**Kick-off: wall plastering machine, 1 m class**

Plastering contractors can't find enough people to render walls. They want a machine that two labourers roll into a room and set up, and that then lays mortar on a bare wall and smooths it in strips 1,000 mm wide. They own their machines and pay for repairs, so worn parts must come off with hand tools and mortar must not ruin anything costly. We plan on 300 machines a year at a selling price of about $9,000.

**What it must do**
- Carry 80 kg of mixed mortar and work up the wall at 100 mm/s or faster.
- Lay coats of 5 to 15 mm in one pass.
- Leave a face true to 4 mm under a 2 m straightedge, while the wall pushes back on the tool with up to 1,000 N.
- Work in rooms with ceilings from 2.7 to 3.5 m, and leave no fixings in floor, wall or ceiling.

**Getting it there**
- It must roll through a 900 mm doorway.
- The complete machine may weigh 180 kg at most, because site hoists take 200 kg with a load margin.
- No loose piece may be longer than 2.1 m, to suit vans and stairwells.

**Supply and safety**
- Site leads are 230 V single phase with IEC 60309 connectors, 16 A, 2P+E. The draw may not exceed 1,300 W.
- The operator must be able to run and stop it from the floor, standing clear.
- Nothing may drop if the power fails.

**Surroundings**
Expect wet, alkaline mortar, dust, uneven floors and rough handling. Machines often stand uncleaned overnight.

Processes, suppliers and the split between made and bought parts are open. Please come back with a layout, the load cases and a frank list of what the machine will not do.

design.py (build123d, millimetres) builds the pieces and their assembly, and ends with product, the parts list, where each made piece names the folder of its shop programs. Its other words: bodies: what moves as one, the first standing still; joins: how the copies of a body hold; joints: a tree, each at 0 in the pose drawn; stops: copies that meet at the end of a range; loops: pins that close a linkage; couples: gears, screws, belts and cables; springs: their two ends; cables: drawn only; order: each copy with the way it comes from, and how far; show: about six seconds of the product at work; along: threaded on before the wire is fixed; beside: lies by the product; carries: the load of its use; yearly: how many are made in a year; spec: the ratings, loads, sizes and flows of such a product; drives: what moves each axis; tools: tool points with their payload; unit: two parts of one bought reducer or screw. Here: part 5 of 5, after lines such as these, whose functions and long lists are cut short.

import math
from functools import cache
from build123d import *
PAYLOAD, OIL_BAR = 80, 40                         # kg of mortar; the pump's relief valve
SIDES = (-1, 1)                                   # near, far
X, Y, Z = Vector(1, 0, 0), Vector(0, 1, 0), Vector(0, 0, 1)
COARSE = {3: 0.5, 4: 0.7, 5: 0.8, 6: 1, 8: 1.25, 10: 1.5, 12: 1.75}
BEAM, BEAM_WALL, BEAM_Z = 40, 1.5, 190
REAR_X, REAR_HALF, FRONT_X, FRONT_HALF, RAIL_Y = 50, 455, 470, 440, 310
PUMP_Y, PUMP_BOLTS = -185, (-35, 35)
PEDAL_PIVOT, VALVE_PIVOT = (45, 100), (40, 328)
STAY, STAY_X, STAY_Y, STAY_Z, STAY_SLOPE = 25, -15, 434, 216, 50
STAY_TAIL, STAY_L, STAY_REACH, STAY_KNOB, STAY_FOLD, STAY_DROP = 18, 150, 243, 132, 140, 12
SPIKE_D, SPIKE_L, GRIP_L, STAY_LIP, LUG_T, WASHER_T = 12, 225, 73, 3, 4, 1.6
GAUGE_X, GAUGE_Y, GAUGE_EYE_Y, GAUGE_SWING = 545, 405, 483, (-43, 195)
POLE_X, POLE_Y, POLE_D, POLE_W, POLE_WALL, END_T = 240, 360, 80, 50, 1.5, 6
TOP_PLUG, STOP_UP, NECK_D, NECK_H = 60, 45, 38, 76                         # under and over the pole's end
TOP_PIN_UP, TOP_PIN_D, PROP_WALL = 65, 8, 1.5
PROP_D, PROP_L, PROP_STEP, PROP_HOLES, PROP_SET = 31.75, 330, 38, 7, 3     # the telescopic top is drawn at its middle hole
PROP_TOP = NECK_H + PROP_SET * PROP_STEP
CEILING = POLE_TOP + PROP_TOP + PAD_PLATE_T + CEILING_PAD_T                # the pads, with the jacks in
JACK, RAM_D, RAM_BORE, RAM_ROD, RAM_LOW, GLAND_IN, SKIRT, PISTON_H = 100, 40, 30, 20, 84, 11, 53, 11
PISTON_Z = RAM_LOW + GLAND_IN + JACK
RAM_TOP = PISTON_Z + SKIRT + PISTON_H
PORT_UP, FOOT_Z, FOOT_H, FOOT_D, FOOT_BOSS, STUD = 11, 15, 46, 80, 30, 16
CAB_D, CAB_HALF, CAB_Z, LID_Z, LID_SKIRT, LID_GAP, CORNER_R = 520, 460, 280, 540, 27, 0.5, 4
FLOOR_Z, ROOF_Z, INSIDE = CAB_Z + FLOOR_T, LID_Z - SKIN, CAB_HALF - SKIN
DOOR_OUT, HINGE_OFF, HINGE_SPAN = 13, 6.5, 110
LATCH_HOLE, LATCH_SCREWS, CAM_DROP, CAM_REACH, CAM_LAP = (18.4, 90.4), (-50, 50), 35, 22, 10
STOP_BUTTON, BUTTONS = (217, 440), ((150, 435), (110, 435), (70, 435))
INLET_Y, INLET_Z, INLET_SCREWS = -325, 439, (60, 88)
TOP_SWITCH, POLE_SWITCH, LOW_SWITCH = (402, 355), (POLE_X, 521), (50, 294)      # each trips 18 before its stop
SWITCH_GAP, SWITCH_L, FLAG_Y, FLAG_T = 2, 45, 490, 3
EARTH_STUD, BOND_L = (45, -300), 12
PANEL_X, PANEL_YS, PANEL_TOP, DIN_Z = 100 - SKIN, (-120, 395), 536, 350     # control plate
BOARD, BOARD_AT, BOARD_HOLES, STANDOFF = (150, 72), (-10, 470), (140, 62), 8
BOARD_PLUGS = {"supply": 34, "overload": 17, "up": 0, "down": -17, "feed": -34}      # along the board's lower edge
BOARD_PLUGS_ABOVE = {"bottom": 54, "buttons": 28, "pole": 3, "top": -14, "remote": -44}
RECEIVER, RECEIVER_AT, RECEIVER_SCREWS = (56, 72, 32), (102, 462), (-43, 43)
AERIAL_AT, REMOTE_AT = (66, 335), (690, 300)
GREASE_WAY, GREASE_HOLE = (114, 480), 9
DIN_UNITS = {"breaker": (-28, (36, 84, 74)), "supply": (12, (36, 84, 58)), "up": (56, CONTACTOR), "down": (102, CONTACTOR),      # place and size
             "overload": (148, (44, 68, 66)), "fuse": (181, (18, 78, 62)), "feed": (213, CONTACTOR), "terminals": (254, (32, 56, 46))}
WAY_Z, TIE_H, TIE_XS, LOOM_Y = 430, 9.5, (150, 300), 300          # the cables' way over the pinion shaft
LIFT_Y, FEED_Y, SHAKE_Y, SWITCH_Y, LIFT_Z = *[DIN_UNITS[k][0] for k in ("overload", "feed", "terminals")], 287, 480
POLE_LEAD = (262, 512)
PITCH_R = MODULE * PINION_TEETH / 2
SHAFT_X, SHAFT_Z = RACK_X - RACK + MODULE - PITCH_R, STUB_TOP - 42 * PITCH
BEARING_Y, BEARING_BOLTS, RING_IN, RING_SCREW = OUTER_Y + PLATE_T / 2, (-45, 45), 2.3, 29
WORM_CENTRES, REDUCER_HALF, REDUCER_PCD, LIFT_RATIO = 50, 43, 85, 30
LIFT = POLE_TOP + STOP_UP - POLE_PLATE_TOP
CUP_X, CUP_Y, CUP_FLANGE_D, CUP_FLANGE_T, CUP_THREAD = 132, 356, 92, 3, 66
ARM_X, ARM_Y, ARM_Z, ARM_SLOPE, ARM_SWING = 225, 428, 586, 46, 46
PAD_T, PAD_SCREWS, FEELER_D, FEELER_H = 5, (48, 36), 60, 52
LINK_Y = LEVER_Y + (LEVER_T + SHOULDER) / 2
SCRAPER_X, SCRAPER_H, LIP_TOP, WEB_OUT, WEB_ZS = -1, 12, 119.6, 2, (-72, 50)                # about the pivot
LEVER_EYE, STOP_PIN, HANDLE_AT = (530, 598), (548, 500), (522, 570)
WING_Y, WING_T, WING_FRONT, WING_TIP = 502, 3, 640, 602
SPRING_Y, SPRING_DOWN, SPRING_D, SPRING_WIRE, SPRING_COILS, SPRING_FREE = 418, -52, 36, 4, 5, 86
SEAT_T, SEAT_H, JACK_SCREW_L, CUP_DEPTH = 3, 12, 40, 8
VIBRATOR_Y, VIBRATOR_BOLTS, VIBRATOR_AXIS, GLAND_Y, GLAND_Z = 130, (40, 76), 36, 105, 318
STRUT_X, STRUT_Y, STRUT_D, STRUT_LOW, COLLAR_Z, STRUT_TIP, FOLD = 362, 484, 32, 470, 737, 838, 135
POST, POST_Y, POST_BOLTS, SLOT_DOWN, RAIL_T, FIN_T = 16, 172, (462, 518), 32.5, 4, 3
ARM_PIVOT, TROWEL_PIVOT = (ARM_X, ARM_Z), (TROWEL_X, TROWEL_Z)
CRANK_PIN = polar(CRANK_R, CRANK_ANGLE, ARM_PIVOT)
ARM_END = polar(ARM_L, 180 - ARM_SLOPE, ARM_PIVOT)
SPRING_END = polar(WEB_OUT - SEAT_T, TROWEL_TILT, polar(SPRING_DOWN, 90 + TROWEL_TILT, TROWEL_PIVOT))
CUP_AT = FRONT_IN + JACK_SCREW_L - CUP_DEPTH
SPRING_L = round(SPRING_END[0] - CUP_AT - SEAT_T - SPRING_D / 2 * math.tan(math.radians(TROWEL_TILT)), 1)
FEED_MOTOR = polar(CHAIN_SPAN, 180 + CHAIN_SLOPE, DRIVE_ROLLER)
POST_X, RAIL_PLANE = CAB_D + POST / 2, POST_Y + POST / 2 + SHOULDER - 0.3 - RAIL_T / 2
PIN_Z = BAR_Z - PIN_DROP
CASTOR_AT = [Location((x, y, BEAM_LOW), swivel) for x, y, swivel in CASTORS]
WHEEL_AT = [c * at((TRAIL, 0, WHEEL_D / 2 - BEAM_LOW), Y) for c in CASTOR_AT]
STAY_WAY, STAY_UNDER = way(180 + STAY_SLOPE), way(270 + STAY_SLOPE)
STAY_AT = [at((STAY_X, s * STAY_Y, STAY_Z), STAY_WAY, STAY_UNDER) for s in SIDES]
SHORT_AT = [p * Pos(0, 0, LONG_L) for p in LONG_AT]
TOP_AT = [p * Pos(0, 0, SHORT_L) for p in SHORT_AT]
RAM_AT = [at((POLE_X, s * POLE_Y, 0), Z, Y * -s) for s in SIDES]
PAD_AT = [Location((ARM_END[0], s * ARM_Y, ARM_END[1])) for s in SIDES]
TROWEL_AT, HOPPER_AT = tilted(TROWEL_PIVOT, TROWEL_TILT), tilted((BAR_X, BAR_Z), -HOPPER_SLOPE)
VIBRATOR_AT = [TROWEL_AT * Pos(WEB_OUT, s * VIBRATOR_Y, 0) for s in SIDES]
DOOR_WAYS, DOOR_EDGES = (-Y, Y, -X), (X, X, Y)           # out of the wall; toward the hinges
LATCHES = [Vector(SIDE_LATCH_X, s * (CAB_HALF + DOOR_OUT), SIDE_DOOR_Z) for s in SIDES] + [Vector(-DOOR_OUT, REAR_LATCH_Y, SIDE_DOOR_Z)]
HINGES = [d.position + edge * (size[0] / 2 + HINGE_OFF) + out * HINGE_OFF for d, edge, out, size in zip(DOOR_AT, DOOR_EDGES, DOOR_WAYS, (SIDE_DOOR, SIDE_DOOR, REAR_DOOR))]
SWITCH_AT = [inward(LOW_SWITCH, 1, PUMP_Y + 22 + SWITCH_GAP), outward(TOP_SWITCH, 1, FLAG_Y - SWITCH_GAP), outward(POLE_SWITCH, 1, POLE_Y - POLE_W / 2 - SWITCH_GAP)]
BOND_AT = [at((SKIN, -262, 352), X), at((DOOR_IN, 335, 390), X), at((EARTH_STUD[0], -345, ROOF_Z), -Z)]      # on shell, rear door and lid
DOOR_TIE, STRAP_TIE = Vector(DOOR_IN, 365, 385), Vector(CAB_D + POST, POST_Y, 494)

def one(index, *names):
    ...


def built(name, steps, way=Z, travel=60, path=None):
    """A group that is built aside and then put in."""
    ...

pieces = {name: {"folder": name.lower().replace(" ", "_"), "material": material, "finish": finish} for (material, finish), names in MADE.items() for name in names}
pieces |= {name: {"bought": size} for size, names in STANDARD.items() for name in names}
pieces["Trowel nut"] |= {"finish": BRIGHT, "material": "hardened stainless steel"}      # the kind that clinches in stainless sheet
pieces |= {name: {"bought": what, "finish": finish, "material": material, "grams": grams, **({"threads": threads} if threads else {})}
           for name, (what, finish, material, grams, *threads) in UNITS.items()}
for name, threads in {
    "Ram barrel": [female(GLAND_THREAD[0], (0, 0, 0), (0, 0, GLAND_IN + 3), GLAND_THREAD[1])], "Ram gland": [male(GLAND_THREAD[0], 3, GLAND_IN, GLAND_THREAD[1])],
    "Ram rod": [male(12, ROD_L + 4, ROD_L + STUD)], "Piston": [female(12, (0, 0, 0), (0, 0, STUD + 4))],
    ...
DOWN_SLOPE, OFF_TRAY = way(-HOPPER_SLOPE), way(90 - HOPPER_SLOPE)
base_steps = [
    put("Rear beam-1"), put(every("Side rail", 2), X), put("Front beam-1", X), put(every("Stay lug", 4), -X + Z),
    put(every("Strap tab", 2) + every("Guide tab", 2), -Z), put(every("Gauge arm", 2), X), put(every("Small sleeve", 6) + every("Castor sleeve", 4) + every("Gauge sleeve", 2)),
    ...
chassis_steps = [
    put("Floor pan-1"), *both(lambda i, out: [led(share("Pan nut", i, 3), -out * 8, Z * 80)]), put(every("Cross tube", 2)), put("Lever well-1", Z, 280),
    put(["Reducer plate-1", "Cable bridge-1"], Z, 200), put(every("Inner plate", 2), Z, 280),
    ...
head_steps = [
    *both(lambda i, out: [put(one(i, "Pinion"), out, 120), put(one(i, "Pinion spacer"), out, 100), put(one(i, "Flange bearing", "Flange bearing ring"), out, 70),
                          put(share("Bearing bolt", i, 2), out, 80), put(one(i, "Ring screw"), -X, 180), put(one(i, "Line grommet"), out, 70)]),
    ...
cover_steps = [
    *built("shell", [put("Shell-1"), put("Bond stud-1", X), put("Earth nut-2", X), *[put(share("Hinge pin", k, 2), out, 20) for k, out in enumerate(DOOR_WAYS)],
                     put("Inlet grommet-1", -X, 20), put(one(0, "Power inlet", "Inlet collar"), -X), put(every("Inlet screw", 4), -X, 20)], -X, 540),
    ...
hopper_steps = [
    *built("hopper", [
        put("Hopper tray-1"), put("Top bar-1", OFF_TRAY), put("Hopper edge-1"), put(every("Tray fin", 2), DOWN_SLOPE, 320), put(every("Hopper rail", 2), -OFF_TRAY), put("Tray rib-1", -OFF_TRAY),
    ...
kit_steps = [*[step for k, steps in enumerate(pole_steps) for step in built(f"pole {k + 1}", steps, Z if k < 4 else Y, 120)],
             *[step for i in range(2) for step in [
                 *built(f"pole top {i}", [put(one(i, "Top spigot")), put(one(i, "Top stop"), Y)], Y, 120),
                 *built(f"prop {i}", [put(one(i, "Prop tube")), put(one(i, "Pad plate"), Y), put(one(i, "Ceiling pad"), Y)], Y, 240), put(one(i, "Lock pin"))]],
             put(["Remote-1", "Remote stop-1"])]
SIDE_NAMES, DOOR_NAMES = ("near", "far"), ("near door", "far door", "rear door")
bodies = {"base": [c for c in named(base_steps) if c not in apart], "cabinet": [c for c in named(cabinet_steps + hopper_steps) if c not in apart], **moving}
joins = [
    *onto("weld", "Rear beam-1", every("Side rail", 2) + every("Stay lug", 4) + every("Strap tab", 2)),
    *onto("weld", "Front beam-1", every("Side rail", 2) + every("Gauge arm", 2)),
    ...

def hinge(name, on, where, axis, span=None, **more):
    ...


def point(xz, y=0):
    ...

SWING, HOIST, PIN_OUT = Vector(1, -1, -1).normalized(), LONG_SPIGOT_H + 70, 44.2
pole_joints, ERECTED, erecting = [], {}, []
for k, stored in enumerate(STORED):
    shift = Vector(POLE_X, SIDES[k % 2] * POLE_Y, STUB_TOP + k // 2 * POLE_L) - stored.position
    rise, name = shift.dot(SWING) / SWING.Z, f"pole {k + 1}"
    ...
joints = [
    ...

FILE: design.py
    *[j for i, (side, s) in enumerate(zip(SIDE_NAMES, SIDES)) for j in [
        {"name": f"{side} jack", "type": "slide", "on": "base", "moves": f"{side} jack", "at": [POLE_X, s * POLE_Y, RAM_LOW], "axis": list(-Z), "range": [0, JACK]},
        *[{"name": name, "type": "slide", "on": on, "moves": name, "at": list(p.position), "axis": list(Y), "range": [0, HOIST], "comes_out": True}
          for name, on, p in ((f"pole {i + 5}", f"pole {i + 3}", SHORT_AT[i]), (f"{side} pole top", f"pole {i + 5}", TOP_AT[i]))],
        {"name": f"{side} lock pin", "type": "slide", "on": f"{side} pole top", "moves": f"{side} lock pin", "at": list(TOP_AT[i].position + Y * TOP_PIN_UP), "axis": list(Z),
         "range": [0, 60], "comes_out": True},
        {"name": f"{side} prop", "type": "slide", "on": f"{side} pole top", "moves": f"{side} prop", "at": list(TOP_AT[i].position), "axis": list(Y),
         "range": [NECK_H - PROP_TOP, PROP_L + NECK_H - PROP_TOP + 10], "comes_out": True, "after": {f"{side} lock pin": PIN_OUT}, "holds_by": one(i, "Lock pin", "Prop tube")},
        {"name": f"{side} stop screw", "type": "screw", "on": "cabinet", "moves": f"{side} stop screw", "at": point(STOP_PIN, s * WING_Y), "axis": list(Y * s), "pitch": COARSE[12],
         "range": [-1020, 14 * 360], "comes_out": True, "after": {f"{arm} arm": ARM_SWING for arm in SIDE_NAMES}},
        hinge(f"{side} stay", "base", (STAY_X, s * STAY_Y, STAY_Z), Y, [-STAY_DROP, STAY_FOLD], holds_by=[f"Stay washer-{2 * i + 1}", f"Stay tube-{i + 1}"]),
        {"name": f"{side} spike", "type": "slide", "on": f"{side} stay", "moves": f"{side} spike", "at": list(STAY_AT[i].position + STAY_WAY * STAY_KNOB), "axis": list(STAY_WAY),
         "range": [0, SPIKE_L + STAY_L - STAY_REACH + 10], "comes_out": True, "after": {f"{side} stay": STAY_SLOPE}, "holds_by": one(i, "Stay knob", "Stay spike")},
        # the eye is set over a line snapped on the floor: 20 degrees move it 27 mm, which covers coats of 2 to 30; the bar folds in under the base
        hinge(f"{side} gauge", "base", (GAUGE_X, s * GAUGE_Y, BEAM_Z), Z * -s, list(GAUGE_SWING), holds_by=one(i, "Gauge bar", "Gauge arm")),
        # Up, the trowel's springs press the arm's tail on the pole plate, through lever, link and crank. Down, the crank lies past dead centre,
        # so the springs, the mortar's push and the arm's weight all keep it on its pad until a hand lifts it. holds_by names only the first
        hinge(f"{side} arm", "cabinet", point(ARM_PIVOT, s * ARM_Y), -Y, [0, ARM_SWING], holds_by=one(i, "Arm sleeve", "Pole plate")),
        hinge(f"{side} link", f"{side} arm", point(CRANK_PIN, s * LINK_Y), Y),
        hinge(f"{side} feeler", f"{side} arm", PAD_AT[i].position + Z * (PAD_T + FEELER_H), Y),
        hinge(f"{side} vibrator", "trowel", (VIBRATOR_AT[i] * Pos(-VIBRATOR_AXIS, 0, 0)).position, Y)]],
    *[j for k in range(4) for j in (hinge(f"castor {k + 1}", "base", CASTOR_AT[k].position, Z), hinge(f"wheel {k + 1}", f"castor {k + 1}", WHEEL_AT[k].position, WHEEL_AT[k].z_axis.direction))],
    hinge("pedal", "base", point(PEDAL_PIVOT, PUMP_Y), -Y, [0, 30], holds_by=["Pump-1", "Pedal-1"]),
    hinge("release lever", "base", point(VALVE_PIVOT, PUMP_Y), -Y, [0, 25], holds_by=["Release valve-1", "Release lever-1"]),
    *[j for k, (door, out, edge) in enumerate(zip(DOOR_NAMES, DOOR_WAYS, DOOR_EDGES)) for j in [
        hinge(door, "cabinet", HINGES[k], out.cross(edge), [0, 95], after={f"{door} latch": 90}, holds_by="hand"),
        hinge(f"{door} latch", door, LATCHES[k] - Z * CAM_DROP, Z.cross(edge), [0, 90], holds_by=one(k, "Latch", "Latch spindle"))]],
]


def lead(d, finish, *stations):
    """A cable along straights, with bends of 3.5 diameters; a name among the stations is the body that carries what follows."""
    points = []
    for station in stations:
        if isinstance(station, str):
            body = station
        else:
            points.append((body, Vector(station)))
    ways = [(b - a).normalized() for (_, a), (_, b) in zip(points, points[1:])]
    bends = [(body, p + w * k * 3.5 * d * math.tan(math.radians(a.get_angle(b) / 2)), w) for (body, p), a, b in zip(points[1:], ways, ways[1:]) for k, w in ((-1, a), (1, b))]
    return {"d": d, "finish": finish, "through": [[body, list(p), list(w)] for body, p, w in [(*points[0], ways[0]), *bends, (*points[-1], ways[-1])]]}


def clamp_of(unit, side, x, offset=0):
    """A terminal on the top (side 1) or the bottom (-1) of a unit on the rail."""
    y, (_, high, _) = DIN_UNITS[unit]
    return Vector(x, y + offset, DIN_Z + side * high / 2)


def jumper(d, finish, a, b, z, body="cabinet"):
    return lead(d, finish, body, a, (a.X, a.Y, z), (b.X, b.Y, z), b)


def down_to(plug, x):
    """The last stations of a lead that runs under the control plate's roof, in the lane at x."""
    return (x, PLUG_ABOVE[plug].Y, LANE_Z), PLUG_ABOVE[plug]


MAINS, SIGNAL, EARTH, HOSE = "black rubber", "grey plastic", "#8fb32a plastic", "black rubber"
PLUG = {name: Vector(PANEL_X - 13, BOARD_AT[0] - x, BOARD_AT[1] - BOARD[1] / 2 + 2) for name, x in BOARD_PLUGS.items()}
PLUG_ABOVE = {name: Vector(PANEL_X - 13, BOARD_AT[0] - x, BOARD_AT[1] + BOARD[1] / 2 - 2) for name, x in BOARD_PLUGS_ABOVE.items()}
BUTTON_BACKS = [Vector(42 - DOOR_OUT, y, z) for y, z in (STOP_BUTTON, *BUTTONS)]
HOSE_Z, VALVE_FACE, TIED_X, LANE_Z = RAM_TOP + PORT_UP, REAR_X + 22, PANEL_X - TIE_H, PANEL_TOP - 9
BONDS, SWITCH_BACKS = [(p * Pos(0, 0, BOND_L)).position for p in BOND_AT], [(p * Pos(0, 0, -SWITCH_L)).position for p in SWITCH_AT]

# Supply rails
#   230 V, single phase, 6.3 A: inlet -> 3 x 1.5 mm2 -> 10 A breaker with residual-current trip; behind it a 2 A fuse for the feed and the vibrators.
#   Earth: inlet -> chassis stud -> shell, lid and the rail's earth terminal -> rear door and each motor's cable; a strap crosses to the trowel. The studs' seats are left bare.
#   24 V, 1.25 A: power supply -> relay board (fused 1 A) -> stop button, radio stop relay and overload contact in series -> relays, switches and contactor coils (0.55 A with the radio).
# Loads and inputs
#   lift motor, 750 W, 5 A (22 A starting): up and down contactors, interlocked, which reverse the start winding -> overload relay -> 7 x 1.5 mm2.
#     The relays lock each other out, so the motor is never reversed while it runs.
#   lift brake, spring applied, 230 V 0.15 A: its rectifier is fed by whichever of the two contactors is closed, in the same cable.
#     The rectifier breaks the coil's direct current itself, so the head stands before it reaches a stop.
#   feed motor, 60 W, 0.6 A: feed contactor, whose coil is on with the up relay unless the feed button is latched -> 3 x 0.75 mm2.
#   two vibrators, 30 W, 0.25 A each: feed contactor -> terminals -> 3 x 0.75 mm2 each, through the glands and across the trowel's hinge.
#   top switch (sees the flag on the folded hopper's strut) and pole switch (sees the pole's side, so it opens at the end of a bare stub or of the topmost pole):
#     in series; either drops the up relay and, half a second later, sets the down relay, with which a buzzer sounds. Bottom switch (sees the base): drops the down relay.
#   stop button (NC, latching) and up, down and feed buttons: one 8-core loom across the rear door's hinge. Stop drops all contactors, and the brake closes;
#     nothing starts again until a button is pressed.
#   radio receiver, 24 V 0.1 A: one 10-core lead to the board. Its stop relay lies in series with the stop button, and opens on the hand transmitter's stop
#     or when the link is lost; its key relays work up, down and feed, so the operator runs the head from the floor, clear of it. The aerial stands under the floor pan.
# Oil, 40 bar: pump -> release valve -> a check valve and a hose for each ram, so that neither can sink into the other;
#   the lever lets it back through a second hose to the pump's tank.
# Grease: one line from each cup to its flange bearing. The racks are brushed with open-gear grease whenever the poles are set up.
cables = [
    lead(8, MAINS, "cabinet", (-16, INLET_Y, INLET_Z), (45, INLET_Y, INLET_Z), (89, -262, INLET_Z), (89, -125, INLET_Z), (55, -80, INLET_Z),
         (55, DIN_UNITS["breaker"][0], INLET_Z), clamp_of("breaker", 1, 55)),
    lead(3, EARTH, "cabinet", (-16, INLET_Y, INLET_Z - 7), (20, INLET_Y, INLET_Z - 7), (*EARTH_STUD, 340), (*EARTH_STUD, CAB_Z + 16)),
    lead(3, EARTH, "cabinet", (EARTH_STUD[0] + 6, EARTH_STUD[1], FLOOR_Z + 3), (TIED_X, EARTH_STUD[1], FLOOR_Z + 3), (TIED_X, SHAKE_Y + 8, FLOOR_Z + 3), clamp_of("terminals", -1, TIED_X, 8)),
    lead(3, EARTH, "cabinet", BONDS[0], (EARTH_STUD[0], BONDS[0].Y, BONDS[0].Z), (EARTH_STUD[0], BONDS[0].Y, FLOOR_Z + 3), (EARTH_STUD[0], EARTH_STUD[1] + 5.5, FLOOR_Z + 3)),
    lead(3, EARTH, "cabinet", BONDS[2], (EARTH_STUD[0], BONDS[2].Y, FLOOR_Z + 3), (EARTH_STUD[0], EARTH_STUD[1] - 5.5, FLOOR_Z + 3)),
    lead(3, EARTH, "rear door", BONDS[1], BONDS[1] + X * 16, BONDS[1] + Vector(16, 0, -40), "cabinet",      # a slack loop lets the door open
         *[(x, y, FLOOR_Z + 14) for x, y in ((20, 310), (20, 225), (45, 225), (45, SHAKE_Y + 8), (71, SHAKE_Y + 8))], clamp_of("terminals", -1, 71, 8)),
    *[jumper(4, MAINS, clamp_of(a, -1, x, -8 * k), clamp_of(b, -1, x, 8 * k), FLOOR_Z + 9)
      for a, b, x, k in (("breaker", "supply", 80, 0), ("breaker", "up", 62, 1), ("up", "down", 72, 0), ("down", "fuse", 62, 0), ("fuse", "feed", 71, 0), ("feed", "terminals", 80, 0))],
    *[jumper(4, MAINS, clamp_of(a, 1, 57, 6), clamp_of(b, 1, 57, -10), DIN_Z + 50) for a, b in (("up", "down"), ("down", "overload"))],
    lead(10, MAINS, "cabinet", clamp_of("overload", 1, 60), (60, LIFT_Y, LIFT_Z), (190, LIFT_Y, LIFT_Z), (250, 90, LIFT_Z), (SHAFT_X + 125, 90, LIFT_Z)),
    lead(7, MAINS, "cabinet", clamp_of("feed", 1, 66), (66, FEED_Y, WAY_Z), (FEED_MOTOR[0], FEED_Y, WAY_Z), (FEED_MOTOR[0], FEED_Y, 332),
         (FEED_MOTOR[0], -275, 332), (FEED_MOTOR[0], -275, FEED_MOTOR[1] - 66)),
    *[lead(6, MAINS, "cabinet", clamp_of("terminals", 1, 73, 3.5 * s), (73, SHAKE_Y + 3.5 * s, WAY_Z), (x, SHAKE_Y + 3.5 * s, WAY_Z), (x, SHAKE_Y + 3.5 * s, GLAND_Z),
           (x, s * GLAND_Y, GLAND_Z), (568, s * GLAND_Y, GLAND_Z), (580, s * (GLAND_Y - 45), 285), "trowel", (v * Pos(-VIBRATOR_AXIS, 0, -110)).position,
           (v * Pos(-VIBRATOR_AXIS, 0, -24)).position) for s, x, v in zip(SIDES, (410, 425), VIBRATOR_AT)],
    jumper(3, SIGNAL, clamp_of("supply", 1, 72, -8), PLUG["supply"], 410),
    jumper(3, SIGNAL, clamp_of("overload", 1, 74, 12), PLUG["overload"], 421),
    *[jumper(3, SIGNAL, clamp_of(unit, 1, 86), PLUG[unit], z) for unit, z in (("up", 405), ("down", 410), ("feed", 415))],
    lead(4, SIGNAL, "cabinet", SWITCH_BACKS[0], (LOW_SWITCH[0], -98, LOW_SWITCH[1]), (LOW_SWITCH[0], -98, LANE_Z), *down_to("bottom", 82)),
    lead(4, SIGNAL, "cabinet", SWITCH_BACKS[1], (TOP_SWITCH[0], 412, TOP_SWITCH[1]), (340, 418, WAY_Z), (340, SWITCH_Y, WAY_Z), (78, SWITCH_Y, WAY_Z), (78, SWITCH_Y, LANE_Z), *down_to("top", 78)),
    lead(4, SIGNAL, "cabinet", SWITCH_BACKS[2], (POLE_X, POLE_LEAD[0], POLE_SWITCH[1]), (140, *POLE_LEAD), (71, *POLE_LEAD), (71, 200, LANE_Z), *down_to("pole", 71)),
    lead(5, SIGNAL, "cabinet", (85, RECEIVER_AT[0] - 18, RECEIVER_AT[1] + RECEIVER[1] / 2), (85, RECEIVER_AT[0] - 18, LANE_Z), *down_to("remote", 85)),

    lead(3, MAINS, "cabinet", (*AERIAL_AT, CAB_Z + 10), (*AERIAL_AT, RECEIVER_AT[1]), (72, RECEIVER_AT[0] + RECEIVER[0] / 2, RECEIVER_AT[1])),
    lead(5, SIGNAL, "rear door", BUTTON_BACKS[0], BUTTON_BACKS[0] + X * 19, BUTTON_BACKS[0] + Vector(19, 50, 0), DOOR_TIE + Vector(TIE_H, -40, 55),
         DOOR_TIE + Vector(TIE_H, 0, 55), DOOR_TIE + Vector(TIE_H, 0, -35), "cabinet", (35, 355, 300), (TIED_X, LOOM_Y, 300), (TIED_X, LOOM_Y, 497), (63, LOOM_Y, LANE_Z),
         *down_to("buttons", 63)),
    *[lead(3, SIGNAL, "rear door", *[p + Vector(x, y, z) for p, x, y in ((a, 0, -5), (a, 11, -5), (b, 11, 5), (b, 0, 5))])
      for a, b in zip(BUTTON_BACKS, BUTTON_BACKS[1:]) for z in (-4, 4)],
    lead(3, EARTH, "cabinet", (CAB_D + POST + 2, POST_Y, POST_BOLTS[0] + 5.5), STRAP_TIE + Vector(TIE_H, 0, -6), STRAP_TIE + Vector(TIE_H, 0, 20), "trowel",
         *[(TROWEL_AT * Pos(x, VIBRATOR_Y + VIBRATOR_BOLTS[0] / 2, z)).position for x, z in ((WEB_OUT - 27, 80), (WEB_OUT - 27, VIBRATOR_BOLTS[1] / 2), (WEB_OUT - 13, VIBRATOR_BOLTS[1] / 2))]),
    *[lead(10, HOSE, "base", (REAR_X + 130, y, 140), (222, y, 140), (222, y, 235), (VALVE_FACE, y, 235)) for y in (PUMP_Y + 10, PUMP_Y - 10)],
    *[lead(10, HOSE, "base", (VALVE_FACE, PUMP_Y + 10 * s, HOSE_Z), (POLE_X, PUMP_Y + 10 * s, HOSE_Z), (POLE_X, s * (POLE_Y - 42), HOSE_Z)) for s in SIDES],
    *[lead(4, "white plastic", "cabinet", (CUP_X, s * CUP_Y, LID_Z - 10), (CUP_X, s * CUP_Y, 512), point(GREASE_WAY, s * CUP_Y), point(GREASE_WAY, s * (BEARING_Y + 17)),
           (SHAFT_X, s * (BEARING_Y + 17), GREASE_WAY[1]), (SHAFT_X, s * (BEARING_Y + 17), SHAFT_Z + 36)) for s in SIDES],
]

# The work, in numbers
#   Set-up: pole, extensions of 540 and 270, seven holes of 38 in the top and the jacks fit every ceiling from 2.65 to 3.7 m. The feet bear from x 200 to 375,
#     on both sides of the centre of mass at 306, and the screws in their toes set the poles plumb. 1000 N on the trowel bow the poles about 3 mm in 2 m.
#   Clamp: 40 bar on two 30 mm pistons is 5.6 kN; less machine, mortar and springs, 3 kN press on the ceiling. The hopper is filled only when the poles are clamped.
#   Lift: the reducer is rated 84 N m, which on pinions of 24 mm radius is 3.5 kN; head, 80 kg of mortar and 400 N of drag ask 2.2 kN. 46.7 rpm give 117 mm/s.
#   Feed: the belt runs at 100 mm/s and passes 2.2 l/s; a 10 mm coat takes 1.2 l/s. It lies unguarded in the open hopper; the gears run behind locked doors.
#   Trowel, going up: it leans 5 degrees back and spreads with its crease, which lies level with the pivot, so the wall's thrust holds it on its stops.
#     Two springs of 350 N give 36 N m; less the arms' and its own weight, 19 N m stand against the 12 N m of the drag. A handle tips it with about 105 N.
#   Trowel, going down: the ceiling meets the feelers 300 before the top, and the arms tip it 5.3 degrees; its upper edge then stands 0.5 proud of the coat.
#     The cranks lie past dead centre, and the work puts 400 N on links that give at 700.
product = {
    "name": "Wall plastering robot, 1000 mm",
    "yearly": 300,
    "pieces": pieces,
    "bodies": bodies,
    "joins": joins,
    "joints": joints,
    "stops": [{"joint": "lift", "at": 0, "between": ["Floor pan-1", "Buffer-1"]}, {"joint": "lift", "at": LIFT, "between": ["Pole plate-1", "Top stop-1"]},
              {"joint": "hopper fold", "at": 0, "between": ["Strut rod-2", "Strut cylinder-2"]}, {"joint": "hopper fold", "at": FOLD, "between": ["Tray adjuster-2", "Hopper post-2"]},
              *[stop for i, side in enumerate(SIDE_NAMES) for stop in (
                  {"joint": "trowel", "at": 0, "between": one(i, "Trowel lever", "Stop screw")}, {"joint": f"{side} prop", "at": NECK_H - PROP_TOP, "between": one(i, "Pad plate", "Top spigot")},
                  {"joint": f"{side} spike", "at": 0, "between": one(i, "Stay grip", "Stay end")},
                  {"joint": f"{side} jack", "at": 0, "between": one(i, "Piston", "Ram cap")}, {"joint": f"{side} jack", "at": JACK, "between": one(i, "Piston", "Ram gland")},
                  {"joint": f"{side} arm", "at": 0, "between": one(i, "Arm sleeve", "Pole plate")}, {"joint": f"{side} arm", "at": ARM_SWING, "between": one(i, "Arm rest", "Rest pad")})]],
    "loops": [*[{"between": [f"{side} link", "trowel"], "at": point(LEVER_EYE, s * LINK_Y), "axis": list(Y)} for side, s in zip(SIDE_NAMES, SIDES)],
              {"between": ["hopper", "cabinet"], "type": "slot", "at": [POST_X, RAIL_PLANE, PIN_Z], "axis": list(Y), "along": list(DOWN_SLOPE)}],
    "couples": [{"follows": "pinion shaft", "drive": "lift", "ratio": math.degrees(1 / PITCH_R), "between": ["Pinion-1", "Stub rack-1"]},
                {"follows": "lift rotor", "drive": "pinion shaft", "ratio": LIFT_RATIO, "between": ["Lift rotor-1", "Worm wheel-1"], "unit": True},
                {"follows": "feed rotor", "drive": "feed", "between": ["Sprocket-1", "Sprocket-2"], "belt": "Chain-1"},
                {"follows": "idle roller", "drive": "feed", "between": ["Belt roller-1", "Belt roller-2"], "belt": "Feed belt-1"}],
    "springs": [spring for i, (side, s) in enumerate(zip(SIDE_NAMES, SIDES)) for spring in (
        {"copy": f"Ram spring-{i + 1}", "from": ["base", [POLE_X, s * POLE_Y, RAM_LOW + GLAND_IN]], "to": [f"{side} jack", [POLE_X, s * POLE_Y, PISTON_Z + SKIRT]]},
        {"copy": f"Trowel spring-{i + 1}", "from": ["cabinet", [CUP_AT + SEAT_T, s * SPRING_Y, SPRING_END[1]]], "to": ["trowel", [CUP_AT + SEAT_T + SPRING_L, s * SPRING_Y, SPRING_END[1]]]})],
    "drives": [{"joint": "lift", "by": ["Lift motor-1", "Lift rotor-1"], "rated": 3500, "peak": 6000, "speed": 117, "brake": True},
               {"joint": "feed", "by": ["Feed motor-1", "Feed rotor-1"], "rated": 7.4, "peak": 11, "speed": 336},
               *[drive for i, side in enumerate(SIDE_NAMES) for drive in (
                   {"joint": f"{side} jack", "by": one(i, "Ram barrel", "Piston"), "rated": 2800, "peak": 2800, "speed": 10},
                   {"joint": f"{side} vibrator", "by": one(i, "Vibrator", "Vibrator rotor"), "rated": 0.1, "peak": 0.2, "speed": 16800})]],
    "tools": [{"on": "Hopper tray-1", "at": [POST_X, 0, PIN_Z + 40], "payload_kg": PAYLOAD}],
    "carries": [{"on": ["Hopper tray-1"], "newtons": round(9.81 * PAYLOAD)}],
    "cables": cables,
    "order": [*base_steps, *built("chassis", chassis_steps, Z, 450), *head_steps, *cover_steps, *hopper_steps, *kit_steps],
    "beside": ["Remote-1", "Remote stop-1"],
    "show": [*[{"move": a | b, "seconds": 0.25} for lower, upper in (erecting[:2], erecting[2:]) for a, b in zip(lower, upper)],
             {"move": {"pedal": 30, "near jack": FOOT_Z, "far jack": FOOT_Z}, "seconds": 0.3},
             {"move": {"pedal": 0}, "seconds": 0.2},
             {"move": {"lift": round(CEILING - ARM_END[1] - PAD_T - FEELER_H - FEELER_D / 2), "feed": 1440, "near vibrator": 3600, "far vibrator": 3600}, "seconds": 1.9, "steady": True},
             {"move": {"lift": round(CEILING - STRUT_TIP + FOLD - 2), "near arm": ARM_SWING, "far arm": ARM_SWING, "hopper fold": FOLD - 2}, "seconds": 0.8},
             {"move": {"lift": 0, "hopper fold": 0}, "seconds": 1.5},
             {"move": {"near arm": 0, "far arm": 0}, "seconds": 0.3}],
    "spec": {"grams": 140000,
             "volts": 230, "watts": 1300,
             "flows": [{"of": "oil", "bar": OIL_BAR, "in": list((r * Pos(41, 0, HOSE_Z)).position), "out": list((r * Pos(0, 0, RAM_TOP + 1)).position), "bore": 3} for r in RAM_AT],
             "loads": [{"on": "Trowel blade-1", "newtons": 1000, "way": list(-X)}, {"in": "Ram barrel-1", "bar": OIL_BAR}]},
}
